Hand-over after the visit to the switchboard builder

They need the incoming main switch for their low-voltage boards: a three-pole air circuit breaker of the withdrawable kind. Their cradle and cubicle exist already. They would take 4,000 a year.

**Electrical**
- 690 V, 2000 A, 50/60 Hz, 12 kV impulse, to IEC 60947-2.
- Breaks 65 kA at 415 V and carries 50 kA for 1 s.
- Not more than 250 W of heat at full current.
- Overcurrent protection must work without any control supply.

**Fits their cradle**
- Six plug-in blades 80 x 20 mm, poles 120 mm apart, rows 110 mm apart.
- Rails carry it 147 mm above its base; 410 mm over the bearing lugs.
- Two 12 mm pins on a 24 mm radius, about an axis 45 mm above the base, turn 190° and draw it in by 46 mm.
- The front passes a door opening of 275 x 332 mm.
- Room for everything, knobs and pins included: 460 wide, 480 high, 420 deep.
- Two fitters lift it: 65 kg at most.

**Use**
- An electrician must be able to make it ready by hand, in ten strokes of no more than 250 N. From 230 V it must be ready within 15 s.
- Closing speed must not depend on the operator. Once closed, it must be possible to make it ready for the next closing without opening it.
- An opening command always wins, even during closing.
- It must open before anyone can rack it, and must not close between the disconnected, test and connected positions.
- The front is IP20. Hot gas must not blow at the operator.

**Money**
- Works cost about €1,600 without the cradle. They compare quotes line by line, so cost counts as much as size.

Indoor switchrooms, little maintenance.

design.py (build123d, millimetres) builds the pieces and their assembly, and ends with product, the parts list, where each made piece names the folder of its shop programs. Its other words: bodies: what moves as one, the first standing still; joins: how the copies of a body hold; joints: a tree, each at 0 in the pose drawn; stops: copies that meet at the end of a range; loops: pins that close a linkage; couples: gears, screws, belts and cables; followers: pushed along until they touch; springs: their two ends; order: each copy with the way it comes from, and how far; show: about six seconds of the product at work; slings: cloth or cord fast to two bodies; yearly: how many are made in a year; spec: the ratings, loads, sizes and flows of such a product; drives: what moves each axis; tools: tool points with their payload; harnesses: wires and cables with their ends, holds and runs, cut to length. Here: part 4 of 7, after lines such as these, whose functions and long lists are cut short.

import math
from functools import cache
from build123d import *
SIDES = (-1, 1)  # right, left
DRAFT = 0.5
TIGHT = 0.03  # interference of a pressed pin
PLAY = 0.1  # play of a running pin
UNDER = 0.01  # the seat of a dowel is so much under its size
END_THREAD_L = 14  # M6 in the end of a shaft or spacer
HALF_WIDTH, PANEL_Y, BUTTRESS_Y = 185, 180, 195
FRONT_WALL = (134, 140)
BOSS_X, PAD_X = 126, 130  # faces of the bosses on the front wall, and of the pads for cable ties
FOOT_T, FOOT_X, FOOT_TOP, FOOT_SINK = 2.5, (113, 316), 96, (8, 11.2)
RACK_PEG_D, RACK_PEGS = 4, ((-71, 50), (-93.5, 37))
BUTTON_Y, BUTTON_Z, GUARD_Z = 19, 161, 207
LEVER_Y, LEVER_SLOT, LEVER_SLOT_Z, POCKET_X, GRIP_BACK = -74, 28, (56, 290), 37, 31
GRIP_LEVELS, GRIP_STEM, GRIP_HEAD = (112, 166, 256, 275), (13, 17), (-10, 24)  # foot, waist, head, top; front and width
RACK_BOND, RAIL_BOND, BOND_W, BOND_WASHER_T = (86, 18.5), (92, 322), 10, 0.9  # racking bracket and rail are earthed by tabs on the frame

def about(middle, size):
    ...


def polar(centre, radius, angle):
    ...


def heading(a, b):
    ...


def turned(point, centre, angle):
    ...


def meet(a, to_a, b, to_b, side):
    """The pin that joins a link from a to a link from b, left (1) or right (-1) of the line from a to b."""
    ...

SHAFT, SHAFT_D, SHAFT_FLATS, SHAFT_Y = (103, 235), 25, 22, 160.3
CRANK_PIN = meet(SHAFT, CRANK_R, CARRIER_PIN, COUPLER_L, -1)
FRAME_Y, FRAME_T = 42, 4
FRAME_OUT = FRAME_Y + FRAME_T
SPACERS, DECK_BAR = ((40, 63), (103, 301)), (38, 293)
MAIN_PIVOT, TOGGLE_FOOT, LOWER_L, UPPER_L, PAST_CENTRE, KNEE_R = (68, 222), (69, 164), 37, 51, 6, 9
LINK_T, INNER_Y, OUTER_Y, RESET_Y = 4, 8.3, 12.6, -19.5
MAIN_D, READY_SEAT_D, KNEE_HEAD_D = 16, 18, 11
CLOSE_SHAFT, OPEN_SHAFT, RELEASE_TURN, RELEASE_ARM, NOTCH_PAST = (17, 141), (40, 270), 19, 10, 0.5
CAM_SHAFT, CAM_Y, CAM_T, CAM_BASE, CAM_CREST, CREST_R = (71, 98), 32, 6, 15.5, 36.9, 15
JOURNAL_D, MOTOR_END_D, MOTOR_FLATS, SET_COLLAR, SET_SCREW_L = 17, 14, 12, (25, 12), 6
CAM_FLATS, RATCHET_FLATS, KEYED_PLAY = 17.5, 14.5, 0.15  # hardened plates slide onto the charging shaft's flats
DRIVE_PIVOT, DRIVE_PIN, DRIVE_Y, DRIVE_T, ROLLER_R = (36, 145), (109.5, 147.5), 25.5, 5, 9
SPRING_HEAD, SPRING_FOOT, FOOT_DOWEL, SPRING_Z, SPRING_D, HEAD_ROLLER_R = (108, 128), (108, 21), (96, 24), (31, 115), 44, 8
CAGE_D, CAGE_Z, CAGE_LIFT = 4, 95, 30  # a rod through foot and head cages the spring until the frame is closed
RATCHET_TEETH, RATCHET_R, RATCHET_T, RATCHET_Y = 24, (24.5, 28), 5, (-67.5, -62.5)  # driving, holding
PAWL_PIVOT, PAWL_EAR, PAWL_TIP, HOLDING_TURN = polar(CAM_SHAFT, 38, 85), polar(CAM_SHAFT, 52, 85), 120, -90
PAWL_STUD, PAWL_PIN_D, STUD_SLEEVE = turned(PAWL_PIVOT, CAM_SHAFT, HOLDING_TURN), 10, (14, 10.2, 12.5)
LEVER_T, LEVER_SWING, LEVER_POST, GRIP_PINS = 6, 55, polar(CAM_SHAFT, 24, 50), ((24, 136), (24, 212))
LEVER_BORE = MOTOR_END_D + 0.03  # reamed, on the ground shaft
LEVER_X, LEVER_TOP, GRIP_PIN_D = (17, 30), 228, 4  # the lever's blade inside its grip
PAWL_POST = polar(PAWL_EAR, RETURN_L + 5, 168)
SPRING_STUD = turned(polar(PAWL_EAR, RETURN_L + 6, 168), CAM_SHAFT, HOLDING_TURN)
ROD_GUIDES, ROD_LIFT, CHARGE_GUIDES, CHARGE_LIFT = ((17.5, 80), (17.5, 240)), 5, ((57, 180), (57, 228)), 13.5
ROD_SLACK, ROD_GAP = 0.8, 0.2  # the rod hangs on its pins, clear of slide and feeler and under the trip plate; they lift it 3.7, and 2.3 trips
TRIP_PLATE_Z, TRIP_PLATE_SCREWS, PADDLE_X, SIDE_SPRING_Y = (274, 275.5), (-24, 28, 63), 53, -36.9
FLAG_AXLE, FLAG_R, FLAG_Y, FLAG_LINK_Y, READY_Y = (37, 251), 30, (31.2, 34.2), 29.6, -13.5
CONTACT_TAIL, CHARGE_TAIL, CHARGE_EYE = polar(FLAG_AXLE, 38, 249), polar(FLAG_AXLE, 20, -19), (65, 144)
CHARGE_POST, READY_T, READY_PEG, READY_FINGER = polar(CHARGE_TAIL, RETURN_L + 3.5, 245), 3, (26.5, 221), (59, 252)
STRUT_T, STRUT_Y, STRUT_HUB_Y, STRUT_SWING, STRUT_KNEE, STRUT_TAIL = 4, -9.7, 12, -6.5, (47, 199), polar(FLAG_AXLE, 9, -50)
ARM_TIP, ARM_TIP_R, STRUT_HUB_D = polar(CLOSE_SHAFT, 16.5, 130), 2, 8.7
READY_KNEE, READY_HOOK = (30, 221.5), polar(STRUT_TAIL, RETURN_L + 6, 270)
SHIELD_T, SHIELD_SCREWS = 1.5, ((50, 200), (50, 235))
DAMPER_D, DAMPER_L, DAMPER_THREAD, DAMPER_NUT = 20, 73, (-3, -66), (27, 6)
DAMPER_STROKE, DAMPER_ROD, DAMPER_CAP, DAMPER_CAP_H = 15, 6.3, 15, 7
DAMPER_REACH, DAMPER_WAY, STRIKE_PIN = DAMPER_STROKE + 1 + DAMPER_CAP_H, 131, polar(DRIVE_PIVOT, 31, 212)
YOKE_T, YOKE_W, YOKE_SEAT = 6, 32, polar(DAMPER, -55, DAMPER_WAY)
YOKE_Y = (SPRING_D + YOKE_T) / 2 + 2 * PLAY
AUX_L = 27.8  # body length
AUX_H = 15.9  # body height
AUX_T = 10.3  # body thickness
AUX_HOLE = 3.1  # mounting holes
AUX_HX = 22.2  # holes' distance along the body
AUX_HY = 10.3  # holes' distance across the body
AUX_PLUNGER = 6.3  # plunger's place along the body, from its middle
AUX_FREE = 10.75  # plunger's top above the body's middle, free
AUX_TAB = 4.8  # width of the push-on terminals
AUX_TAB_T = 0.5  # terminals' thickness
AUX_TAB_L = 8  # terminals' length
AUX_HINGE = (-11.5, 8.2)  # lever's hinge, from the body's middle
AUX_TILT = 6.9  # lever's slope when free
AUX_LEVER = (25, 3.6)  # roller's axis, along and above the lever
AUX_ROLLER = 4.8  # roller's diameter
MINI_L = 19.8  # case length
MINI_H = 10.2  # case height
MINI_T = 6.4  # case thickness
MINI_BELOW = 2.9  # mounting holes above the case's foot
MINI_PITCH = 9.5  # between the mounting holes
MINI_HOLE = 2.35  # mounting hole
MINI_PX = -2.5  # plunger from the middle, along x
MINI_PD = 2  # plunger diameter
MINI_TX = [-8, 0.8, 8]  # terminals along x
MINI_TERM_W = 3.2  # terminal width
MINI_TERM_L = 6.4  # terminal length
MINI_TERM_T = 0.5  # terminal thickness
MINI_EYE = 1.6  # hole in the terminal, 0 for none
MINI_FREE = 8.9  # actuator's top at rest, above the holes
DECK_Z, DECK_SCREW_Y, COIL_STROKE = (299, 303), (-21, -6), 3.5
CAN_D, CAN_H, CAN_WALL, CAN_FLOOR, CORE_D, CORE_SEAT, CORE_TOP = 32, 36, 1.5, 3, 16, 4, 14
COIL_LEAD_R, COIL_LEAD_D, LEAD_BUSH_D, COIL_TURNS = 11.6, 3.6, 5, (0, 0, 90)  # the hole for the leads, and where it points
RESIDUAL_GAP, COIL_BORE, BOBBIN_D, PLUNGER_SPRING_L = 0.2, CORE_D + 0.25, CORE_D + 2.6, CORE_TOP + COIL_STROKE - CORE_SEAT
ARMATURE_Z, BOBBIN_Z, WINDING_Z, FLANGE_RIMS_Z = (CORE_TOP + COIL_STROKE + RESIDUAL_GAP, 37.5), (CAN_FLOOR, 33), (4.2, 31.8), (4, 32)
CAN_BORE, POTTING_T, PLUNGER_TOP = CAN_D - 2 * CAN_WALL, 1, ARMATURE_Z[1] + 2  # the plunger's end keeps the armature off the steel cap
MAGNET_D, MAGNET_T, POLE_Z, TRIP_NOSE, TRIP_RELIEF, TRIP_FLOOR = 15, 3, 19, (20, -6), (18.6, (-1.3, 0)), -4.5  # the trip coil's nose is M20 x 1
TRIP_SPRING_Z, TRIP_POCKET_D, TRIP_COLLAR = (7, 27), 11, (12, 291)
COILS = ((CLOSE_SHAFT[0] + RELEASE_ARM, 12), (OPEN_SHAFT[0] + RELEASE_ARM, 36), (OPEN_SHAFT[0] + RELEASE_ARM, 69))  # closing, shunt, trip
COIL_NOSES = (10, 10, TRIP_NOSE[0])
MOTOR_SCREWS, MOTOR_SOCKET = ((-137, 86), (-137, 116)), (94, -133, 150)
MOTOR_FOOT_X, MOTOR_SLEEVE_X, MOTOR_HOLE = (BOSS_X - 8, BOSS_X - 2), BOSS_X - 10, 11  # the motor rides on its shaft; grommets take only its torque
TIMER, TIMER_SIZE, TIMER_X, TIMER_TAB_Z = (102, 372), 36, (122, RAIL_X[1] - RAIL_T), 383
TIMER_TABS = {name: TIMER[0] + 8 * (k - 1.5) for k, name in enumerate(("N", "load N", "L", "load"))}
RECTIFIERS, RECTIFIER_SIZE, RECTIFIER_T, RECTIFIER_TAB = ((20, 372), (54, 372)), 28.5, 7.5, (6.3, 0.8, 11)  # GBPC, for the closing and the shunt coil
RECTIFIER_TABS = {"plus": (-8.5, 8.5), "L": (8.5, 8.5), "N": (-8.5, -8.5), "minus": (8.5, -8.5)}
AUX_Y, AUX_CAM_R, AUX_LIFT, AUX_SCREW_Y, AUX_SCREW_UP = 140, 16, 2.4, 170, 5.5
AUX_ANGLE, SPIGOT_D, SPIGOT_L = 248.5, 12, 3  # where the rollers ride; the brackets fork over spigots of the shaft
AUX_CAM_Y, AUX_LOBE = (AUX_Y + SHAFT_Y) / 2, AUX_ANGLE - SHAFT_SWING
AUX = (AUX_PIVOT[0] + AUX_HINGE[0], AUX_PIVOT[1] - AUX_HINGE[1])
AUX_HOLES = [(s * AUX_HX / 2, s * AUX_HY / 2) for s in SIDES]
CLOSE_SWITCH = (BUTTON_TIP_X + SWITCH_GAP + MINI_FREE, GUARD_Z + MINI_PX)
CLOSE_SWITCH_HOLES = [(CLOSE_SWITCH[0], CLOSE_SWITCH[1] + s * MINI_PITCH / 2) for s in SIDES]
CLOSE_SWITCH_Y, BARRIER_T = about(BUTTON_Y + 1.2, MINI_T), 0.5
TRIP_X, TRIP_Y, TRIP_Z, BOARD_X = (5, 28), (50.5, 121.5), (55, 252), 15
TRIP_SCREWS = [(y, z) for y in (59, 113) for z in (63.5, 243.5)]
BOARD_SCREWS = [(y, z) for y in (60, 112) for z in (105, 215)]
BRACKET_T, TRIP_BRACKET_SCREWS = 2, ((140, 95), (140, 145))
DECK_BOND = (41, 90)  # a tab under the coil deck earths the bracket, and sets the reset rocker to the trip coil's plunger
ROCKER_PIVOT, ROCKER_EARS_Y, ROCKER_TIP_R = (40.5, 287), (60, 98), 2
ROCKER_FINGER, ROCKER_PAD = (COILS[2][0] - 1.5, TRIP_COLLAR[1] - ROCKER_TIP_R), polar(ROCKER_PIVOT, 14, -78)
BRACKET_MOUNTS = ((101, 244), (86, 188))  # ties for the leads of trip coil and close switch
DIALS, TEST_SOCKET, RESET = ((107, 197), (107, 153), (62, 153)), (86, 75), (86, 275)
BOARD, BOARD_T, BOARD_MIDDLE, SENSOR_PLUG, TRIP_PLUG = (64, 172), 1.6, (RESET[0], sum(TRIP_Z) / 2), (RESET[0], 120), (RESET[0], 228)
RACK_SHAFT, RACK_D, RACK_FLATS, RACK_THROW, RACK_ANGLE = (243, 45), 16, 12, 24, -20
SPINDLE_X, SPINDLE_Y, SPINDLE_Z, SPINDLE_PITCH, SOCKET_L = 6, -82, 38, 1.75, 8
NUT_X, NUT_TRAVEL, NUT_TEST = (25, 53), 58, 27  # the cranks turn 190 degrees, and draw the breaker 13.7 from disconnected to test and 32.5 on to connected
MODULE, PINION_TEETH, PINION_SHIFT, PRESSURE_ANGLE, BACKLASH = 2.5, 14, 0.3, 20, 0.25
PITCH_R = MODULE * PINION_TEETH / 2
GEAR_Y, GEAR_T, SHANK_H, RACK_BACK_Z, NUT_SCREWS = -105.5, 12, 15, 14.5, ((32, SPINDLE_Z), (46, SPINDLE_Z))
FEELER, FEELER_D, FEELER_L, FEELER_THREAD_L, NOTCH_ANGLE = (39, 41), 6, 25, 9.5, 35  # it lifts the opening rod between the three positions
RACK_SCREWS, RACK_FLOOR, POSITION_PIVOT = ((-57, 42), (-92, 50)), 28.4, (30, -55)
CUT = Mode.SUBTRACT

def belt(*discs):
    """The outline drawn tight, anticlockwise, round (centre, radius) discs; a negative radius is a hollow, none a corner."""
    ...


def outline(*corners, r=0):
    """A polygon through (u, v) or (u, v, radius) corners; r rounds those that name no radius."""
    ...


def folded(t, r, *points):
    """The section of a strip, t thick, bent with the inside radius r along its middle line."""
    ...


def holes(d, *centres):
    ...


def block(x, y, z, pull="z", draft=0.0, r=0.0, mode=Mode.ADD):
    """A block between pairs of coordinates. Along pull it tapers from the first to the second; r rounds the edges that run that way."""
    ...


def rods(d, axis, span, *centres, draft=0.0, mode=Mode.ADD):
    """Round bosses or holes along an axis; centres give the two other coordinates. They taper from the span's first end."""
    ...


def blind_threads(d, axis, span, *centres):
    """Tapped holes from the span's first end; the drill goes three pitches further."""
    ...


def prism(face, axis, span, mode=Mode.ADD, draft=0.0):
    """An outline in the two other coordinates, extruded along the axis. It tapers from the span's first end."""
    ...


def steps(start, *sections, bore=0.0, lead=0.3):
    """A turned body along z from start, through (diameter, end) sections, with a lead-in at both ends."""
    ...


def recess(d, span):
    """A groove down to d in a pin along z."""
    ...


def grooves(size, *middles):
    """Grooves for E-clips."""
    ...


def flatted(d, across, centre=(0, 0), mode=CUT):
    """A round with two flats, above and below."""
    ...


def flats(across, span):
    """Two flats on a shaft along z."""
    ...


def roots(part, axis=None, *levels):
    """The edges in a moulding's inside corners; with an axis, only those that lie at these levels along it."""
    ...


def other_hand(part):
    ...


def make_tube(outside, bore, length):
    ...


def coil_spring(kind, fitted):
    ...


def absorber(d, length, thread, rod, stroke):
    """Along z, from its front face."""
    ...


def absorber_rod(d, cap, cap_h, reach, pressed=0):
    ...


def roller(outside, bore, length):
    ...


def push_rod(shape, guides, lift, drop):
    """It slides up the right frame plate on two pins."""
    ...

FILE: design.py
def make_spring_roller():
    return roller(2 * HEAD_ROLLER_R, 10 + PLAY, 2 * DRIVE_Y - DRIVE_T - 0.4)


CLOSING_SPRING_L = SPRING_Z[1] - SPRING_Z[0]


def make_spring_head():
    with BuildPart() as head:
        steps(SPRING_Z[0] + 3, (16 - PLAY, SPRING_Z[1] - 4), (28, SPRING_Z[1]), (SPRING_D, SPRING_HEAD[1] - HEAD_ROLLER_R), lead=1)
        rods(CAGE_D, "y", (-25, 25), (0, CAGE_Z - CAGE_LIFT), mode=CUT)
    return head.part


def make_spring_foot():
    seat, top = SPRING_Z[0], SPRING_Z[1] - 6
    with BuildPart() as foot:
        steps(SPRING_FOOT[1] - 9, (SPRING_D, seat), (28, seat + 4), (24, top), lead=1)
        rods(16, "z", (top, seat + 2), (0, 0), mode=CUT)
        rods(3, "y", (-25, 25), (0, seat + 7), mode=CUT)  # vent
        rods(CAGE_D, "y", (-25, 25), (0, CAGE_Z), mode=CUT)
        rods(12, "y", (-25, 25), (0, SPRING_FOOT[1]), mode=CUT)
        rods(6 - UNDER, "y", (-25, 25), (FOOT_DOWEL[0] - SPRING_FOOT[0], FOOT_DOWEL[1]), mode=CUT)
    return foot.part


def make_closing_spring():
    return coil_spring("closing", CLOSING_SPRING_L)


def make_damper():
    return absorber(DAMPER_D, DAMPER_L, DAMPER_THREAD, DAMPER_ROD, DAMPER_STROKE)


def make_damper_rod():
    return absorber_rod(DAMPER_ROD, DAMPER_CAP, DAMPER_CAP_H, DAMPER_REACH)


def make_yoke_bridge():
    """It stands on the ends of the legs, and is welded to them in the inside corners."""
    with BuildPart() as bridge:
        with BuildSketch():
            RectangleRounded(YOKE_W, 2 * YOKE_Y + YOKE_T, 1)
            holes(DAMPER_D + 0.5, (0, 0))
        extrude(amount=YOKE_T / 2, both=True)
    return bridge.part


@cache
def make_yoke_leg():
    """The legs straddle the spring's foot, on the same axle and dowel."""
    corners = [(polar(polar(YOKE_SEAT, -YOKE_T / 2, DAMPER_WAY), s * (YOKE_W / 2 - 1), DAMPER_WAY + 90), 0) for s in SIDES]
    with BuildPart() as leg:
        with BuildSketch(Plane.XZ):
            add(belt(*corners, (FOOT_DOWEL, 9), (SPRING_FOOT, 9.5)))
            holes(12 + PLAY, SPRING_FOOT)
            holes(6 + PLAY, FOOT_DOWEL)
        extrude(amount=YOKE_T / 2, both=True)
    return leg.part


def ratchet(teeth, gap=0):
    """The teeth share what the gap leaves of the round."""
    (root, tip), start = RATCHET_R, PAWL_TIP + 0.3
    corners = [(*polar(CAM_SHAFT, root, start + angle), 0.6) for angle in range(0, gap, 14)]
    for k in range(teeth):
        face = start + gap + k * (360 - gap) / teeth
        corners += [(*polar(CAM_SHAFT, root, face), 0.6), polar(CAM_SHAFT, tip, face), polar(CAM_SHAFT, tip, face + 2)]
    with BuildPart() as wheel:
        with BuildSketch(Plane.XZ):
            add(outline(*corners))
            flatted(JOURNAL_D + KEYED_PLAY, RATCHET_FLATS + KEYED_PLAY, CAM_SHAFT)
        extrude(amount=RATCHET_T / 2, both=True)
    return wheel.part


def make_driving_ratchet():
    return ratchet(RATCHET_TEETH - 3, LEVER_SWING + 1)  # the last stroke takes the cam over its crest; then the lever idles in the gap


def make_holding_ratchet():
    return ratchet(RATCHET_TEETH)


@cache
def make_pawl():
    tip = polar(CAM_SHAFT, RATCHET_R[0] - 0.1, PAWL_TIP)
    with BuildPart() as pawl:
        with BuildSketch(Plane.XZ) as plan:
            add(belt((PAWL_PIVOT, 8.5), (PAWL_EAR, 3), (polar(CAM_SHAFT, 48, 99), -5), (polar(CAM_SHAFT, 31, PAWL_TIP), 0), (tip, 0), (polar(CAM_SHAFT, 29.5, PAWL_TIP - 13), 0)))
            fillet(plan.vertices().sort_by_distance(tip)[0], 0.7)
            holes(PAWL_PIN_D + PLAY, PAWL_PIVOT)
            holes(2, PAWL_EAR)
        extrude(amount=LINK_T / 2, both=True)
    return pawl.part


STUD_SLEEVE_Y, STUD_END_Y, STUD_THREAD_L = RATCHET_Y[1] - LINK_T / 2 - 2 * PLAY, -FRAME_Y - 0.3, 10
STUD_CLIP_Y = STUD_SLEEVE_Y - STUD_SLEEVE[2] - 0.5


def make_pawl_stud():
    """The holding pawl's pivot, hardened. A sleeve on it keeps the pawl on and stops the lever both ways (155 MPa at 250 N on the grip);
    the clip's groove lies beyond the load. A screw draws its shoulder onto the frame plate."""
    with BuildPart() as stud:
        steps(STUD_CLIP_Y - 2, (PAWL_PIN_D, RATCHET_Y[1] + LINK_T / 2 + PLAY), (18, -FRAME_OUT), (10 + TIGHT, STUD_END_Y))
        grooves(7, STUD_CLIP_Y)
        blind_threads(6, "z", (STUD_END_Y, STUD_END_Y - STUD_THREAD_L), (0, 0))
    return stud.part


LEVER_SPRING_Y, LEVER_SPRING_L = LEVER_Y - 8.5, math.dist(LEVER_POST, SPRING_STUD) - 5


def make_spring_stud():
    with BuildPart() as stud:
        steps(LEVER_SPRING_Y - 2.5, (6, -FRAME_OUT), (5 + 2 * TIGHT, -FRAME_Y))
        grooves(4, RATCHET_Y[1], LEVER_SPRING_Y)
    return stud.part


def make_lever_spring():
    return coil_spring("lever", LEVER_SPRING_L)


def make_charging_lever():
    """The stud's sleeve beds in a hollow at each end of its swing. Its tail follows it through the shield's slot, and leaves no gap for a finger."""
    (front, back), seat, horn, pulled = LEVER_X, STUD_SLEEVE[0] / 2, 4, turned(PAWL_STUD, CAM_SHAFT, -LEVER_SWING)
    horns = [(meet(CAM_SHAFT, 42, stud, seat + horn + PLAY, s), horn) for stud, s in zip((pulled, PAWL_STUD), SIDES)]
    with BuildPart() as lever:
        with BuildSketch(Plane.XZ):
            add(outline((front, GRIP_LEVELS[0], 12), (60, 82), (84, 96), (104, 146, 6), (90, 162, 6), (back, 162, 3), (back, LEVER_TOP, 3), (front, LEVER_TOP, 3)))
            add(belt((CAM_SHAFT, 18), horns[0], (pulled, -seat), (PAWL_STUD, -seat), horns[1]))
            holes(LEVER_BORE, CAM_SHAFT)
            holes(6, PAWL_PIVOT)
            holes(4, PAWL_POST, LEVER_POST)
            holes(GRIP_PIN_D, *GRIP_PINS)
        extrude(amount=LEVER_T / 2, both=True)
    return lever.part


def make_lever_shield():
    """It closes the back of the lever's pocket, and keeps fingers from the ratchets."""
    t, x = SHIELD_T, POCKET_X + SHIELD_T / 2 + 0.5
    (right, left), pawl = about(LEVER_Y, LEVER_T + 3), LEVER_Y + 10  # the slot is wider where the pawl swings through
    with BuildPart() as shield:
        prism(folded(t, t, (58, -FRAME_OUT - t / 2), (x, -FRAME_OUT - t / 2), (x, -56)), "z", (192, 243))
        block(about(x, t), (LEVER_Y - LEVER_SLOT / 2 - 0.5, -54), (LEVER_SLOT_Z[0] - 2, LEVER_SLOT_Z[1] + 4), "x", 0, 2)
        prism(outline((right, 62), (left, 62), (left, 97), (pawl, 97), (pawl, 160), (left, 160), (left, 230), (right, 230), r=2), "x", about(x, t), CUT)
        rods(4.5, "y", (-FRAME_OUT - t, -FRAME_OUT), *SHIELD_SCREWS, mode=CUT)
    return shield.part


def flag(side, tail, boss=0):
    """A drum sector with two fields, on an arm; its lower edge presses the ready flag down."""
    inner, outer = (side * y for y in FLAG_Y)
    with BuildPart() as body:
        with BuildSketch(mode=Mode.PRIVATE) as drum:
            with Locations(FLAG_AXLE):
                Circle(FLAG_R)
                Circle(FLAG_R - 2.2, mode=CUT)
            add(outline(FLAG_AXLE, polar(FLAG_AXLE, 60, 122), polar(FLAG_AXLE, 60, 200)), mode=Mode.INTERSECT)
        prism(drum.face(), "y", (outer, side * 2), draft=0.6)
        prism(belt((FLAG_AXLE, 5.5), (polar(FLAG_AXLE, FLAG_R - 1, 155), 0), (polar(FLAG_AXLE, FLAG_R - 1, 180), 0)), "y", (inner, outer))
        prism(belt((FLAG_AXLE, 6), (tail, 4)), "y", (inner, outer))
        rods(10, "y", (outer, side * (FRAME_Y - 0.2)), FLAG_AXLE, draft=1)
        rods(6.35, "y", (side * FRAME_Y, inner), FLAG_AXLE, draft=0.6, mode=CUT)
        if boss:
            rods(7, "y", (inner, inner - side * boss), tail, draft=1)
        rods(3, "y", (inner - side * boss, outer), tail, mode=CUT)
    return body.part


def make_contact_flag():
    return flag(1, CONTACT_TAIL)


def make_charge_flag():
    return flag(-1, CHARGE_TAIL, 4)


def make_ready_flag():
    """In its window only while the other flags show open and charged, and the opening shaft's pin leaves its finger alone."""
    top, (outer, inner) = polar(FLAG_AXLE, FLAG_R, 200)[1] + 0.3, about(READY_Y, READY_T)
    with BuildPart() as body:
        prism(belt((MAIN_PIVOT, READY_SEAT_D / 2 + 3), ((46, 227.5), -10), (READY_HOOK, 2.8)), "y", (outer, inner))
        prism(belt((READY_HOOK, 2.7), ((39.5, 221), -4), (READY_KNEE, 2.7), ((37, READY_HOOK[1]), 2.7)), "y", (outer, inner))  # it dips under its spring
        prism(belt((MAIN_PIVOT, 5), (READY_FINGER, 2)), "y", (outer, inner))
        prism(outline((5, 218.5), (READY_KNEE[0], 219), (READY_KNEE[0], 224), (14, 226, 4), (14, top - 1), (6, top - 1)), "y", (outer, inner))
        block((6, 26), (outer, 8.8), (top - 2.2, top - 0.05), "y", DRAFT)
        block((5, 6.8), (outer, -35), (GUARD_Z - 6, 221), "y", DRAFT)
        block((5, 6.8), (outer, READY_Y), (GUARD_Z - 6, 221))
        rods(4, "y", (inner, STRUT_Y + STRUT_T / 2), READY_PEG, draft=DRAFT)
        rods(READY_SEAT_D + 4, "y", (READY_Y, -1.5 * LINK_T - 0.2), MAIN_PIVOT, draft=1)
        rods(READY_SEAT_D + 0.4, "y", (-1.5 * LINK_T, outer), MAIN_PIVOT, draft=0.6, mode=CUT)
        rods(2, "y", (outer, inner), READY_HOOK, READY_PEG, mode=CUT)
    return body.part


def make_interlock_strut():
    """The ready flag's peg holds it back. Once the flag drops, its sole swings over the interlock arm, and neither button nor coil can close."""
    way, reach = heading(FLAG_AXLE, ARM_TIP) - STRUT_SWING, math.dist(FLAG_AXLE, ARM_TIP) - ARM_TIP_R - 0.4
    sole = [(*polar(FLAG_AXLE, reach, way + angle), 0.5) for angle in (-1.3, 2.3)]
    dwell = [turned(turned(READY_PEG, MAIN_PIVOT, drop), FLAG_AXLE, -STRUT_SWING) for drop in (12, 26)]  # the peg's way, as the strut sees it
    ramp = heading(READY_PEG, dwell[0])
    flank = [(*polar(place, 2, ramp + 90), 3) for place in (polar(READY_PEG, -3, ramp), *dwell)]
    with BuildPart() as strut:
        with BuildSketch(mode=Mode.PRIVATE) as plan:
            add(outline(*sole, (28.5, 176, 20), (*STRUT_KNEE, 12), (34, 228, 15), (40, 251), (33, 251), *flank, (21.5, 179, 25)))
            add(belt((FLAG_AXLE, 2.4), (STRUT_TAIL, 2.7)))
            with Locations(FLAG_AXLE):
                Circle(STRUT_HUB_D / 2 + PLAY)
            fillet(plan.vertices().sort_by_distance((*polar(FLAG_AXLE, 6, -76), 0))[0], 0.8)
        prism(plan.face(), "y", about(STRUT_Y, STRUT_T), draft=DRAFT)
        rods(STRUT_HUB_D, "y", (STRUT_Y, STRUT_HUB_Y), FLAG_AXLE, draft=DRAFT)
        for end in (STRUT_Y - STRUT_T / 2, STRUT_HUB_Y):
            rods(6.2, "y", (0, end), FLAG_AXLE, draft=-DRAFT, mode=CUT)
        rods(2, "y", about(STRUT_Y, STRUT_T), STRUT_TAIL, mode=CUT)
    return strut.part


def make_contact_link():
    dip = polar(CONTACT_TAIL, 25, heading(CONTACT_TAIL, CRANK_PIN) - 20)  # it bends under the main link's axle
    with BuildPart() as plate:
        with BuildSketch(Plane.XZ):
            add(belt((CONTACT_TAIL, 4), (dip, 4), (CRANK_PIN, 4), (polar(dip, 14, 80), -10)))
            holes(3.2, CONTACT_TAIL, CRANK_PIN)
        extrude(amount=1, both=True)
    return plate.part

def make_charge_rod():
    (front, back), foot, top = about(CHARGE_GUIDES[0][0], 9), CHARGE_EYE[1] + 1.5, CHARGE_TAIL[1] - 1.5
    return push_rod(outline((front, foot), (68, foot), (68, 152), (back, 158), (back, top), (front, top), r=1), CHARGE_GUIDES, CHARGE_LIFT, 0.5)


@cache
def make_link_pin():
    with BuildPart() as pin:
        steps(-5.7, (3 + TIGHT, 0), (6, 1), lead=0.2)
    return pin.part


FLAG_PIN_CLIP_Y = FLAG_Y[1] + 0.4


def make_flag_pin():
    head = FLAG_LINK_Y - 1.2
    with BuildPart() as pin:
        steps(head - 1, (6, head), (3 + TIGHT, FLAG_PIN_CLIP_Y + 1.5), lead=0.2)
        grooves(2.3, FLAG_PIN_CLIP_Y)
    return pin.part


# Coils: they stand on z = 0, the top of the deck
def make_coil_deck():
    with BuildPart() as deck:
        with BuildSketch(Plane.XY.offset(DECK_Z[0])):
            add(outline((12, -FRAME_OUT), (66, -FRAME_OUT), (66, 86), (48, 96), (34, 96), (34, 50), (12, 50), r=4))
            holes(4.2, DECK_BOND)
            for d, centre in zip(COIL_NOSES, COILS):
                holes(d, centre)
            holes(5.5, *[(DECK_BAR[0], y) for y in DECK_SCREW_Y])
        extrude(amount=DECK_Z[1] - DECK_Z[0])
    return deck.part


@cache
def make_coil_can():
    r, top, floor = CAN_D / 2, CAN_H, CAN_FLOOR
    with BuildPart() as can:
        revolve(Plane.XZ * outline((5 - TIGHT / 2, 0), (r, 0, 0.8), (r, top), (r - CAN_WALL, top), (r - CAN_WALL, floor), (5 - TIGHT / 2, floor)), Axis.Z)
    return can.part


@cache
def make_coil_core():
    """The fixed pole, pressed through the can's floor; its nose is M10 x 1."""
    with BuildPart() as core:
        steps(-4, (10, CAN_FLOOR), (CORE_D, CORE_TOP), bore=5.2)
        rods(8, "z", (CORE_TOP, CORE_SEAT), (0, 0), mode=CUT)
    return core.part


@cache
def make_armature():
    with BuildPart() as armature:
        steps(ARMATURE_Z[0], (CORE_D, ARMATURE_Z[1]), bore=5 - TIGHT)
    return armature.part


@cache
def make_coil_bobbin():
    rim, barrel, (foot, top), (low, high) = CAN_D / 2 - CAN_WALL - 0.2, BOBBIN_D / 2, BOBBIN_Z, WINDING_Z
    with BuildPart() as bobbin:
        revolve(Plane.XZ * outline((0, foot), (rim, foot), (rim, FLANGE_RIMS_Z[0]), (barrel, low), (barrel, high), (rim, FLANGE_RIMS_Z[1]), (rim, top), (0, top)), Axis.Z)
        for end in BOBBIN_Z:
            rods(COIL_BORE, "z", (sum(BOBBIN_Z) / 2, end), (0, 0), draft=-0.6, mode=CUT)
        prism(belt(*[((x, 0), COIL_LEAD_D / 2) for x in (COIL_LEAD_R, CAN_D / 2)]), "z", (WINDING_Z[1], BOBBIN_Z[1]), CUT)
    return bobbin.part


def make_coil_winding():  # for pulses of rectified 230 V: at 85 % it starts with 89 N, where the closing shaft needs 60 at most
    return make_tube(CAN_BORE - 2 * POTTING_T, BOBBIN_D, WINDING_Z[1] - WINDING_Z[0])


@cache
def make_coil_potting():
    """It parts the 230 V winding from the earthed can, and seals the rims of the bobbin's flanges."""
    with BuildPart() as resin:
        steps(FLANGE_RIMS_Z[0], (CAN_BORE, FLANGE_RIMS_Z[1]), bore=CAN_BORE - 2 * POTTING_T, lead=0)
        add(make_coil_bobbin(), mode=CUT)
    return resin.part


@cache
def make_coil_cap():
    with BuildPart() as cap:
        steps(BOBBIN_Z[1], (CAN_BORE + 2 * TIGHT, CAN_H), (CORE_D + 2, PLUNGER_TOP + 2))
        rods(COIL_BORE, "z", (BOBBIN_Z[1], PLUNGER_TOP), (0, 0), mode=CUT)
        rods(LEAD_BUSH_D + PLAY / 2, "z", (BOBBIN_Z[1], CAN_H), (COIL_LEAD_R, 0), mode=CUT)
    return cap.part


def make_plunger_spring():
    return coil_spring("plunger", PLUNGER_SPRING_L)


def plunger(tip, *sections):
    """The rod that is pressed into an armature; it isn't magnetic."""
    with BuildPart() as body:
        steps(tip - DECK_Z[1], (3, tip + 5 - DECK_Z[1]), *sections)
    return body.part


def make_closing_plunger():
    return plunger(CLOSE_SHAFT[1] + 3.5, (5, PLUNGER_TOP))


def make_opening_plunger():
    return plunger(TRIP_PLATE_Z[1], (5, PLUNGER_TOP))


# The trip coil: a magnet holds its armature up with 90 N against a spring of 56 N. A pulse of 0.25 A weakens the flux, and the spring
# strikes the trip plate, still with 48 N where the latch lets go, which needs 34 N at 65 kA. It stays down until it is reset by hand
def make_trip_can():
    nose, end = TRIP_NOSE
    with BuildPart() as can:
        steps(end, (nose, 0), (CAN_D, CAN_H), bore=5.2)
        recess(*TRIP_RELIEF)
        rods(CAN_BORE, "z", (CAN_H, CAN_FLOOR), (0, 0), mode=CUT)
        rods(COIL_BORE, "z", (CAN_FLOOR, TRIP_FLOOR), (0, 0), mode=CUT)
    return can.part


def make_trip_cap():
    with BuildPart() as cap:
        steps(BOBBIN_Z[1], (CAN_BORE + 2 * TIGHT, CAN_H))
        rods(LEAD_BUSH_D + PLAY / 2, "z", (BOBBIN_Z[1], CAN_H), (COIL_LEAD_R, 0), mode=CUT)
    return cap.part


def make_trip_pole():
    with BuildPart() as pole:
        steps(POLE_Z, (CORE_D, BOBBIN_Z[1] - MAGNET_T), lead=PLAY)
        rods(TRIP_POCKET_D, "z", (POLE_Z, TRIP_SPRING_Z[1]), (0, 0), mode=CUT)
    return pole.part


def make_trip_armature():
    with BuildPart() as armature:
        steps(TRIP_FLOOR + COIL_STROKE + RESIDUAL_GAP, (CORE_D, POLE_Z), bore=5 - TIGHT, lead=PLAY)
        rods(TRIP_POCKET_D, "z", (POLE_Z, TRIP_SPRING_Z[0]), (0, 0), mode=CUT)
    return armature.part


def make_trip_winding():
    return make_coil_winding()


TRIP_SPRING_L = TRIP_SPRING_Z[1] - TRIP_SPRING_Z[0]


def make_trip_spring():
    return coil_spring("trip", TRIP_SPRING_L)


def make_trip_plunger():
    d, z = TRIP_COLLAR
    return plunger(TRIP_PLATE_Z[1] + ROD_GAP, (5, z - DECK_Z[1]), (d, z + 2 - DECK_Z[1]), (5, TRIP_SPRING_Z[0]))


# Motor and switches
def make_motor_case():
    with BuildPart() as case:
        block((44, MOTOR_FOOT_X[1]), (-126, -92), (62, 126), "y", 0, 6)
        block(MOTOR_FOOT_X, (-146, -124), (77, 125), "x", 0, 4)
        rods(42, "z", (120, 186), (94, -110))
        rods(16, "z", (186, 189), (94, -110))
        block(about(MOTOR_SOCKET[0], 20), (-125, MOTOR_SOCKET[1]), about(MOTOR_SOCKET[2], 16), "y", 0, 1)
        block(about(MOTOR_SOCKET[0], 14.6), (MOTOR_SOCKET[1], MOTOR_SOCKET[1] + 10), about(MOTOR_SOCKET[2], 10.4), mode=CUT)  # socket Mini-Fit 2 x 3
        rods(24.1, "y", (-92, -114), CAM_SHAFT, mode=CUT)
        rods(MOTOR_HOLE, "x", MOTOR_FOOT_X, *MOTOR_SCREWS, mode=CUT)
    return case.part


def make_motor_output():
    with BuildPart() as hub:
        with BuildSketch(Plane.XY.offset(-114)):
            Circle(12)
            flatted(MOTOR_END_D + 0.04, MOTOR_FLATS + 0.04)
        extrude(amount=22)
    return hub.part


def make_motor_grommet():
    """One goes into each side of the motor's foot."""
    with BuildPart() as grommet:
        steps(0, (16, BOSS_X - MOTOR_FOOT_X[1]), (MOTOR_HOLE, BOSS_X - sum(MOTOR_FOOT_X) / 2 - PLAY), bore=8, lead=0.5)
    return grommet.part


def make_pulse_timer():
    with BuildPart() as timer:
        block(TIMER_X, *[about(middle, TIMER_SIZE) for middle in TIMER], "x", 0, 2)
        for y in TIMER_TABS.values():
            block((TIMER_X[0] - AUX_TAB_L, TIMER_X[0]), about(y, AUX_TAB_T), about(TIMER_TAB_Z, AUX_TAB))
        rods(4.5, "x", TIMER_X, TIMER, mode=CUT)
    return timer.part


@cache
def make_rectifier():
    wide, t, long = RECTIFIER_TAB
    with BuildPart() as bridge:
        block((0, -RECTIFIER_T), about(0, RECTIFIER_SIZE), about(0, RECTIFIER_SIZE), "x", 0, 2)
        for y, z in RECTIFIER_TABS.values():
            block((-RECTIFIER_T, -RECTIFIER_T - long), about(y, t), about(z, wide))
        rods(5.2, "x", (0, -RECTIFIER_T), (0, 0), mode=CUT)
    return bridge.part


def auxiliary_track():
    return belt((SHAFT, AUX_CAM_R), (polar(SHAFT, AUX_CAM_R + AUX_LIFT - 12, AUX_LOBE), 12))


@cache
def make_auxiliary_cam():
    half = (SHAFT_Y - AUX_Y) / 2
    with BuildSketch() as seat:
        flatted(SHAFT_D - 3 * TIGHT, SHAFT_FLATS - TIGHT, SHAFT, Mode.ADD)
        with Locations(polar(SHAFT, 9, AUX_LOBE)):
            Circle(5)  # it cores the lobe
    with BuildPart() as cam:
        for s in SIDES:
            prism(auxiliary_track(), "y", (0, s * half), draft=0.6)
            prism(seat.face(), "y", (0, s * half), CUT, -0.6)
        rods(3, "z", about(SHAFT[1], 2 * AUX_CAM_R + 2), (SHAFT[0], 0), mode=CUT)
    return cam.part


@cache
def make_left_auxiliary_bracket():
    """Its fork sets the switches to the cam."""
    t, y, (x, z), (low, high), jaw = BRACKET_T, AUX_Y + 2 * AUX_T, SHAFT, about(AUX[1], 21), (SPIGOT_D + 2 * PLAY) / 2
    with BuildPart() as bracket:
        prism(folded(t, t, (x - 11, y + t / 2), (BOSS_X - t / 2, y + t / 2), (BOSS_X - t / 2, 175.3)), "z", (low, high))
        prism(outline((x - 11, low), (x + 6, low), (x + 6, z + jaw + 5, 1.5), (x - 11, z + jaw + 5, 8)), "y", (y, y + t))
        prism(belt(((x - 0.5, z), jaw), ((x + 10, z), jaw)), "y", (y, y + t), CUT)
        rods(3, "y", (y, y + t), *[(AUX[0] + along, AUX[1] + up) for along, up in AUX_HOLES], mode=CUT)
        rods(4.5, "x", (BOSS_X - BRACKET_T, BOSS_X), *[(AUX_SCREW_Y, AUX[1] + s * AUX_SCREW_UP) for s in SIDES], mode=CUT)
    return bracket.part


def make_right_auxiliary_bracket():
    return other_hand(make_left_auxiliary_bracket())


def make_aux_body():
    mid = AUX_T / 2
    with BuildPart() as body:
        with Locations((0, 0, mid)):
            Box(AUX_L, AUX_H, AUX_T)
        fillet(body.edges().filter_by(Axis.Z), 1)
        with Locations(*[(*AUX_HINGE, z) for z in (1.2, AUX_T - 1.2)]):
            Box(3, 2, 2.4)  # ears that hold the lever's pin
        with Locations((*AUX_HINGE, mid)):
            Cylinder(0.8, AUX_T - 2, mode=Mode.SUBTRACT)
        with Locations(*[(s * AUX_HX / 2, -s * AUX_HY / 2, mid) for s in (-1, 1)]):
            Cylinder(AUX_HOLE / 2, AUX_T, mode=Mode.SUBTRACT)
        with Locations((0, 0, AUX_T)):
            Box(14, 8, 0.5, mode=Mode.SUBTRACT)  # the sunk field for the ratings
        with Locations(Location((AUX_PLUNGER, AUX_H / 2, mid), (90, 0, 0))):
            Cylinder(2, 12, mode=Mode.SUBTRACT)
        with Locations((-9, -AUX_H / 2 - AUX_TAB_L / 2 + 0.5, mid)):
            Box(AUX_TAB_T, AUX_TAB_L + 1, AUX_TAB)  # common
        with Locations(*[(AUX_L / 2 + AUX_TAB_L / 2 - 0.5, y, mid) for y in (4.5, -1.5)]):
            Box(AUX_TAB_L + 1, AUX_TAB_T, AUX_TAB)  # normally closed, normally open
        with Locations(Location((-9, -AUX_H / 2 - AUX_TAB_L + 3, mid), (0, 90, 0))):
            Cylinder(0.8, 3, mode=Mode.SUBTRACT)
        with Locations(Location((AUX_L / 2 + AUX_TAB_L - 3, 1.5, mid), (90, 0, 0))):
            Cylinder(0.8, 9, mode=Mode.SUBTRACT)
    return body.part


def make_aux_lever():
    """The sprung lever with its roller, and the plunger that goes down with it."""
    (long, up), mid = AUX_LEVER, AUX_T / 2
    with BuildPart() as lever:
        with Locations(Location((*AUX_HINGE, mid), (0, 0, AUX_TILT))):
            Cylinder(0.7, AUX_T - 2.2)
            with Locations((long / 2, 0.65)):
                Box(long, 0.5, 4.4)
            with Locations(*[(long, 2.1, s * 1.95) for s in SIDES]):
                Box(3, 3.4, 0.5)  # cheeks
            with Locations((long, up)):
                Cylinder(AUX_ROLLER / 2, 3.2)
                Cylinder(0.8, 5)
        with Locations(Location((AUX_PLUNGER, AUX_FREE + 0.1, mid), (90, 0, 0))):
            Cylinder(1.5, 4, align=(Align.CENTER, Align.CENTER, Align.MIN))
    return lever.part


def make_mini_case():
    top = MINI_H - MINI_BELOW
    with BuildPart() as case:
        with Locations((0, top - MINI_H / 2, MINI_T / 2)):
            Box(MINI_L, MINI_H, MINI_T)
        chamfer(case.edges().filter_by(Axis.Z), 0.4)
        with Locations((-MINI_PITCH / 2, 0, MINI_T / 2), (MINI_PITCH / 2, 0, MINI_T / 2)):
            Cylinder(MINI_HOLE / 2, MINI_T, mode=Mode.SUBTRACT)
        with Locations(Location((MINI_PX, top - 1, MINI_T / 2), (90, 0, 0))):
            Cylinder(MINI_PD / 2 + 0.05, 2.4, mode=Mode.SUBTRACT)  # the plunger's guide
        with BuildSketch(Plane.XY.offset(MINI_T - 1.2)):
            with Locations((0, top - MINI_H / 2)):
                Rectangle(MINI_L, MINI_H)
                Rectangle(MINI_L - 0.4, MINI_H - 0.4, mode=Mode.SUBTRACT)
        extrude(amount=0.15, mode=Mode.SUBTRACT)  # joint of case and cover
    return case.part


def make_mini_plunger():
    foot = MINI_H - MINI_BELOW - 1.2
    with BuildPart() as plunger:
        with Locations(Location((MINI_PX, (MINI_FREE + foot) / 2, MINI_T / 2), (90, 0, 0))):
            Cylinder(MINI_PD / 2, MINI_FREE - foot)
        fillet(plunger.edges().group_by(Axis.Y)[-1], MINI_PD / 5)
    return plunger.part


def make_mini_terminals():
    with BuildPart() as tabs:
        with Locations(*[(x, -MINI_BELOW - MINI_TERM_L / 2, MINI_T / 2) for x in MINI_TX]):
            Box(MINI_TERM_T, MINI_TERM_L, MINI_TERM_W)
        if MINI_EYE:
            with Locations(*[Location((x, -MINI_BELOW - MINI_TERM_L + 2.2, MINI_T / 2), (0, 90, 0)) for x in MINI_TX]):
                Cylinder(MINI_EYE / 2, 2, mode=Mode.SUBTRACT)
    return tabs.part


def make_switch_barrier():
    """It stands between the switch's 230 V lugs and the closing plunger, and reaches 8 past the lugs."""
    (x, z), y = CLOSE_SWITCH, (CLOSE_SWITCH_Y[0] - BARRIER_T, CLOSE_SWITCH_Y[0])
    with BuildPart() as sheet:
        block((x - 5, x + MINI_BELOW + MINI_TERM_L + 8), y, about(z, 30), "y", 0, 3)
        rods(MINI_HOLE, "y", y, *CLOSE_SWITCH_HOLES, mode=CUT)
    return sheet.part


def make_switch_block():
    y = (FRAME_Y, CLOSE_SWITCH_Y[1])
    with BuildPart() as body:
        prism(belt(*[(hole, 3) for hole in CLOSE_SWITCH_HOLES]), "y", y, draft=1)
        rods(2.7, "y", y, *CLOSE_SWITCH_HOLES, CLOSE_SWITCH, draft=DRAFT, mode=CUT)
    return body.part


# Trip unit
def make_trip_case():
    front, back = TRIP_X
    with BuildPart() as case:
        block((back, front), TRIP_Y, TRIP_Z, "x", 1, 3)
        block((back, front), about(RESET[0], 24), (TRIP_Z[1] - 10, RESET[1] + 12), "x", 1, 3)
        block((back, front + 2), (TRIP_Y[0] + 2, TRIP_Y[1] - 2), (TRIP_Z[0] + 2, TRIP_Z[1] - 2), "x", 1, 1.5, CUT)
        block((back, front + 2), about(RESET[0], 20), (TRIP_Z[1] - 12, RESET[1] + 10), "x", 1, 1.5, CUT)
        rods(6.5, "x", (front + 2, back), *TRIP_SCREWS, draft=DRAFT)
        rods(6.5, "x", (front + 2, BOARD_X), *BOARD_SCREWS, draft=DRAFT)
        fillet(roots(case.part, "x", front + 2), 0.5)
        rods(3.8, "x", (back, BOARD_X), *TRIP_SCREWS, draft=DRAFT, mode=CUT)
        rods(2.4, "x", (BOARD_X, front + 1.4), *TRIP_SCREWS, *BOARD_SCREWS, draft=DRAFT, mode=CUT)
        for y, z in DIALS:
            block((front, front - 1.5), about(y, 16), about(z, 14), "x", 3, 1)
        with BuildSketch(Plane.YZ.offset(front - 1.5)), Locations(*DIALS), PolarLocations(5.5, 10):
            Rectangle(1.6, 0.6)  # the dials' ticks
        extrude(amount=0.3, mode=CUT)
        rods(8.3, "x", (0, front + 2), *DIALS, RESET, mode=CUT)
        block((front, front - 1), about(TEST_SOCKET[0], 64), about(TEST_SOCKET[1] + 13, 6), "x", 3)
        for span in ((55, 70), (86, 113)):  # ledges under the test socket
            block((front, front - 1), span, about(TEST_SOCKET[1] - 7.5, 1.6), "x", 3)
        block((front, front - 1), about(117.5, 2), (116, 127), "x", 3)  # tab under the dials
        block((front, front + 2), about(TEST_SOCKET[0], 52), about(TEST_SOCKET[1], 10), "x", 1, 1, CUT)
    return case.part


def on_board(place):
    """A place on the face, as the board sees it."""
    return BOARD_MIDDLE[0] - place[0], place[1] - BOARD_MIDDLE[1]


def make_trip_board():  # dials and socket face the operator, the other parts the bracket
    with BuildPart() as board:
        with BuildSketch():
            RectangleRounded(*BOARD, 2)
            holes(3.2, *map(on_board, BOARD_SCREWS))
        extrude(amount=BOARD_T)
    return board.part


@cache
def make_dial_switch():
    with BuildPart() as body:
        block((-5, 5), (-5, 5), (0, 6))
        rods(5.1, "z", (2, 6), (0, 0), mode=CUT)
    return body.part


@cache
def make_dial():
    with BuildPart() as rotor:
        steps(2, (5, 6.1), (8, 12.3))
        block((-0.5, 0.5), (-2.5, 4), (11.3, 12.3), mode=CUT)
    return rotor.part


def make_test_socket():
    with BuildPart() as socket:
        block((-25.4, 25.4), (-4.5, 4.5), (0, 9))
        block((-24.2, 24.2), (-3.3, 3.3), (2.5, 9), mode=CUT)
        with BuildSketch(Plane.XY.offset(2.5)), GridLocations(2.54, 2.54, 17, 2):
            Rectangle(0.64, 0.64)
        extrude(amount=6)
    return socket.part


def make_trip_bracket():
    t, x, y, tab = BRACKET_T, TRIP_X[1] + BRACKET_T / 2, TRIP_Y[1] + 6, DECK_Z[0] - BRACKET_T / 2
    (right, left), ears, foot = ROCKER_EARS_Y, about(ROCKER_PIVOT[1], 8), TRIP_Z[1] - 10
    neck = (RESET[0] - 12, DECK_BOND[1] + BOND_W / 2)
    with BuildPart() as bracket:
        prism(folded(t, t, (x, TRIP_Y[1] - 2), (x, y), (BOSS_X - t / 2, y), (BOSS_X - t / 2, 150)), "z", (80, 160))
        block(about(x, t), TRIP_Y, TRIP_Z, "x", 0, 3)
        block(about(x, t), neck, (foot, ears[1]))
        prism(folded(t, t, (ROCKER_PIVOT[0] + 4, right), (x, right), (x, left), (ROCKER_PIVOT[0] + 4, left)), "z", ears)
        prism(folded(t, t, (x, ears[0]), (x, tab), (DECK_BOND[0] + BOND_W / 2, tab)), "y", about(DECK_BOND[1], BOND_W))
        rods(3 - UNDER, "y", (right - t, left + t), ROCKER_PIVOT, mode=CUT)
        rods(4, "z", about(tab, t), DECK_BOND, mode=CUT)
        rods(3.2, "x", about(x, t), *TRIP_SCREWS, mode=CUT)
        rods(6.3, "x", about(x, t), RESET, mode=CUT)
        rods(2.4, "x", about(x, t), *BRACKET_MOUNTS, mode=CUT)
        for y, z in (SENSOR_PLUG, TRIP_PLUG):
            block(about(x, t), about(y, 44), about(z, 16), "x", 0, 3, CUT)
        rods(6.6, "x", (BOSS_X - BRACKET_T, BOSS_X), *TRIP_BRACKET_SCREWS, mode=CUT)
    return bracket.part


RESET_TRAVEL, RESET_X, RESET_COLLAR_X = 6.5, (-1.5, ROCKER_PAD[0] - ROCKER_TIP_R), (22, 24)
FOLLOWER_SPRING_L = RESET_COLLAR_X[0] - TRIP_X[0] - 2


def make_reset_button():
    (face, end), (front, back) = RESET_X, RESET_COLLAR_X
    with BuildPart() as button:
        steps(face, (8, front), (12, back), (6, end), lead=0.6)
        for s in SIDES:  # cored from both sides
            for wide, span in ((4.4, (7, front - 0.5)), (3.2, (back + 1.5, end - 2))):
                block((s * 4.5, s * 0.8), about(0, wide), span, "x", 2, 0.5, CUT)
        rods(4, "z", (face, 5.5), (0, 0), draft=2, mode=CUT)  # it takes the point of a pen
    return button.part


def make_follower_spring():  # it keeps the reset button against the rocker
    return coil_spring("follower", FOLLOWER_SPRING_L)


def make_reset_rocker():
    """The trip plunger's collar throws the red button out by it; pressed with 33 N, the button lifts the armature back onto its magnet."""
    right, left = (y - s * (BRACKET_T / 2 + 2 * PLAY) for y, s in zip(ROCKER_EARS_Y, SIDES))
    with BuildPart() as rocker:
        arms = belt((ROCKER_PIVOT, 3.6), (polar(ROCKER_PIVOT, 8.5, -107), -4), (ROCKER_PAD, ROCKER_TIP_R), (ROCKER_FINGER, ROCKER_TIP_R), (polar(ROCKER_PIVOT, 5.8, 42), -2))
        prism(arms, "y", (COILS[2][1] + 3.5, left))
        rods(6.2, "y", (right, left), ROCKER_PIVOT)
        rods(3 + PLAY, "y", (right, left), ROCKER_PIVOT, mode=CUT)
    return rocker.part


# Racking gear
CRANK_SEAT_Y, CRANK_FACE_Y = HALF_WIDTH + 0.2, 199
RACK_END_Y = CRANK_FACE_Y - 5.2
CRANK_LEVELS = (FOOT_T + 1.5, FOOT_T + 5.5, CRANK_FACE_Y - CRANK_SEAT_Y - 5, CRANK_FACE_Y - CRANK_SEAT_Y)  # web, teeth, floor of the socket, face


def make_racking_shaft():
    end = RACK_END_Y
    with BuildPart() as shaft:
        steps(-end, (RACK_D, end))
        for s in SIDES:
            flats(RACK_FLATS, (s * CRANK_SEAT_Y, s * end))
            blind_threads(6, "z", (s * end, s * (end - END_THREAD_L)), (0, 0))
    return shaft.part


@cache
def make_racking_crank():
    """Along z, outward from its seat. Its stud runs in the cradle's cam; its teeth work the cradle's shutters."""
    web, teeth, floor, face = CRANK_LEVELS
    with BuildPart() as crank:
        rods(26, "z", (0, web), (0, 0))
        prism(belt(((0, 0), 17.5), ((RACK_THROW, 0), 8)), "z", (web, face))
        for angle in (135, 180, 225):
            prism(belt((polar((0, 0), 14, angle), 4), (polar((0, 0), 20, angle), 1)), "z", (web, teeth))
        rods(8, "z", (web, face), (RACK_THROW, 0), mode=CUT)
        with BuildSketch():
            flatted(RACK_D + 0.04, RACK_FLATS + 0.04, mode=Mode.ADD)
        extrude(amount=floor, mode=CUT)
        with Locations((0, 0, face)):
            CounterSinkHole(3.3, 6.72, 6, 90)
    return crank.part


STUD_ENDS = (-9.5, 9)


def make_racking_stud():
    with BuildPart() as stud:
        steps(STUD_ENDS[0], (8 + TIGHT, 0), (12, STUD_ENDS[1]), lead=0.5)
    return stud.part


def make_racking_pinion():
    slope, root, tip = math.radians(PRESSURE_ANGLE), PITCH_R + (PINION_SHIFT - 1.25) * MODULE, PITCH_R + (PINION_SHIFT + 1) * MODULE
    base = PITCH_R * math.cos(slope)
    half = (math.pi / 2 + 2 * PINION_SHIFT * math.tan(slope)) / PINION_TEETH + math.tan(slope) - slope  # of a tooth, on the base circle
    flank = [(r, math.degrees(half - math.tan(math.acos(base / r)) + math.acos(base / r))) for r in (base, (base + tip) / 2, tip)]
    with BuildPart() as pinion:
        with BuildSketch(mode=Mode.PRIVATE) as tooth:
            with BuildLine():
                right, left = [ThreePointArc(*[polar((0, 0), r, s * angle) for r, angle in flank]) for s in SIDES]
                Line(right @ 1, left @ 1)
                Polyline(left @ 0, (0, 0), right @ 0)
            make_face()
        with BuildSketch(Plane.XZ) as plan:
            with Locations(RACK_SHAFT):
                Circle(root)
                with PolarLocations(0, PINION_TEETH, -90):
                    add(tooth.face())
            fillet([v for v in plan.vertices() if abs(math.dist((v.X, v.Y), RACK_SHAFT) - root) < 1e-4 and abs(v.Y - RACK_SHAFT[1]) > 1e-4], 0.35 * MODULE)
            holes(RACK_D + PLAY, RACK_SHAFT)
        extrude(amount=GEAR_T / 2, both=True)
    return pinion.part


def make_rack():
    """Its shank is screwed to the nut; behind the front wall it drops under the pinion."""
    pitch, line, lean = math.pi * MODULE, RACK_SHAFT[1] - PITCH_R - PINION_SHIFT * MODULE, math.tan(math.radians(PRESSURE_ANGLE))
    (low, top), knee, half = about(SPINDLE_Z, SHANK_H), FRONT_WALL[1] + 2, pitch / 4 + BACKLASH / 2
    gap = [(half + MODULE * lean, MODULE, 0), (half - 1.25 * MODULE * lean, -1.25 * MODULE, 0.35 * MODULE)]
    gap += [(-x, z, r) for x, z, r in gap[::-1]]
    teeth = [(RACK_SHAFT[0] - k * pitch + x, line + z, r) for k in range(-1, math.ceil(NUT_TRAVEL / pitch) + 2) for x, z, r in gap][2:]
    with BuildPart() as rack:
        with BuildSketch(Plane.XZ):
            add(outline((NUT_X[0], low), (knee, low), (knee + 12, RACK_BACK_Z), (teeth[0][0], RACK_BACK_Z), *teeth, (knee + 21, line + MODULE), (knee + 9, top), (NUT_X[0], top), r=3))
            holes(6.4, *NUT_SCREWS)
        extrude(amount=GEAR_T / 2, both=True)
    return rack.part


def make_feeler():  # shoulder screw ISO 7379
    with BuildPart() as screw:
        steps(-FEELER_THREAD_L, (5, -2.4), (3.9, 0), (FEELER_D, FEELER_L), (10, FEELER_L + 4.5), lead=0.4)
        with BuildSketch(Plane.XY.offset(FEELER_L + 4.5)):
            RegularPolygon(1.5, 6, major_radius=False)
        extrude(amount=-2.4, mode=CUT)
    return screw.part


RACK_LEG_X, RACK_T = (17.5, 20), 2.5
SPINDLE_STEPS = ((15, RACK_LEG_X[0] - PLAY), (12, BOSS_X - RACK_T - PLAY), (8, BOSS_X + PLAY), (6, FRONT_WALL[0] - 0.7))  # head, thread, journal, end
SPINDLE_THREAD, THRUST_THREAD = (SPINDLE_STEPS[1][1], 23), (SPINDLE_STEPS[3][1], BOSS_X + 1.2)


def make_racking_bracket():
    z, tab = RACK_FLOOR - RACK_T / 2, -FRAME_OUT - RACK_T / 2
    with BuildPart() as bracket:
        prism(folded(RACK_T, 2, (sum(RACK_LEG_X) / 2, 47), (sum(RACK_LEG_X) / 2, z), (26, z)), "y", about(SPINDLE_Y - 1.5, 21))
        prism(folded(RACK_T, 2, (24, z), (BOSS_X - RACK_T / 2, z), (BOSS_X - RACK_T / 2, 56.5)), "y", (GEAR_Y + GEAR_T / 2 + 0.5, -48))
        rods(12.2, "x", RACK_LEG_X, (SPINDLE_Y, SPINDLE_Z), mode=CUT)
        rods(8.2, "x", (BOSS_X - RACK_T, BOSS_X), (SPINDLE_Y, SPINDLE_Z), mode=CUT)
        rods(6.6, "x", (BOSS_X - RACK_T, BOSS_X), *RACK_SCREWS, mode=CUT)
        rods(RACK_PEG_D + PLAY, "x", (BOSS_X - RACK_T, BOSS_X), *RACK_PEGS, mode=CUT)
        rods(5, "z", about(z, RACK_T), POSITION_PIVOT, mode=CUT)
        block(about(RACK_BOND[0], BOND_W + 6), (-53, -FRAME_OUT), about(z, RACK_T), mode=CUT)
        prism(folded(RACK_T, 2, (-53, z), (tab, z), (tab, RACK_BOND[1] - BOND_W / 2)), "x", about(RACK_BOND[0], BOND_W))
        rods(5, "y", about(tab, RACK_T), RACK_BOND, mode=CUT)
    return bracket.part


def make_racking_spindle():
    with BuildPart() as spindle:
        steps(SPINDLE_X, *SPINDLE_STEPS, lead=0.5)
        with BuildSketch(Plane.XY.offset(SPINDLE_X)):
            RegularPolygon(4.05, 6, major_radius=False)
        extrude(amount=SOCKET_L, mode=CUT)
        rods(8, "z", (SPINDLE_X, SPINDLE_X + SOCKET_L + 1.5), (0, 0), mode=CUT)
    return spindle.part


NUT_PEG, FLAG_TOP = (NUT_X[0] + 8, SPINDLE_Y - 10), 49.3
NUT_Y, NUT_Z, NUT_THREAD_L = (GEAR_Y + GEAR_T / 2, SPINDLE_Y + 20), about(SPINDLE_Z, 18), 8
POST_ENDS = (RACK_FLOOR - RACK_T, FLAG_TOP - 2 - PLAY)


def make_racking_nut():
    (right, left), top = NUT_Y, NUT_Z[1]
    with BuildPart() as nut:
        block(NUT_X, NUT_Y, NUT_Z)
        rods(12, "x", NUT_X, (SPINDLE_Y, SPINDLE_Z), mode=CUT)
        blind_threads(6, "y", (right, right + NUT_THREAD_L), *NUT_SCREWS)
        blind_threads(5, "y", (left, left - FEELER_THREAD_L - 0.5), FEELER)
        rods(3, "z", (top, top - 4), NUT_PEG, mode=CUT)
    return nut.part


def stop_sleeve(length):  # the nut runs up against one at each end
    return make_tube(15, 12.2, length)


def make_position_post():
    with BuildPart() as post:
        steps(POST_ENDS[0], (5 + TIGHT, RACK_FLOOR), (8, POST_ENDS[1]))
        rods(3, "z", (POST_ENDS[1], POST_ENDS[1] - 5), (0, 0), mode=CUT)
    return post.part
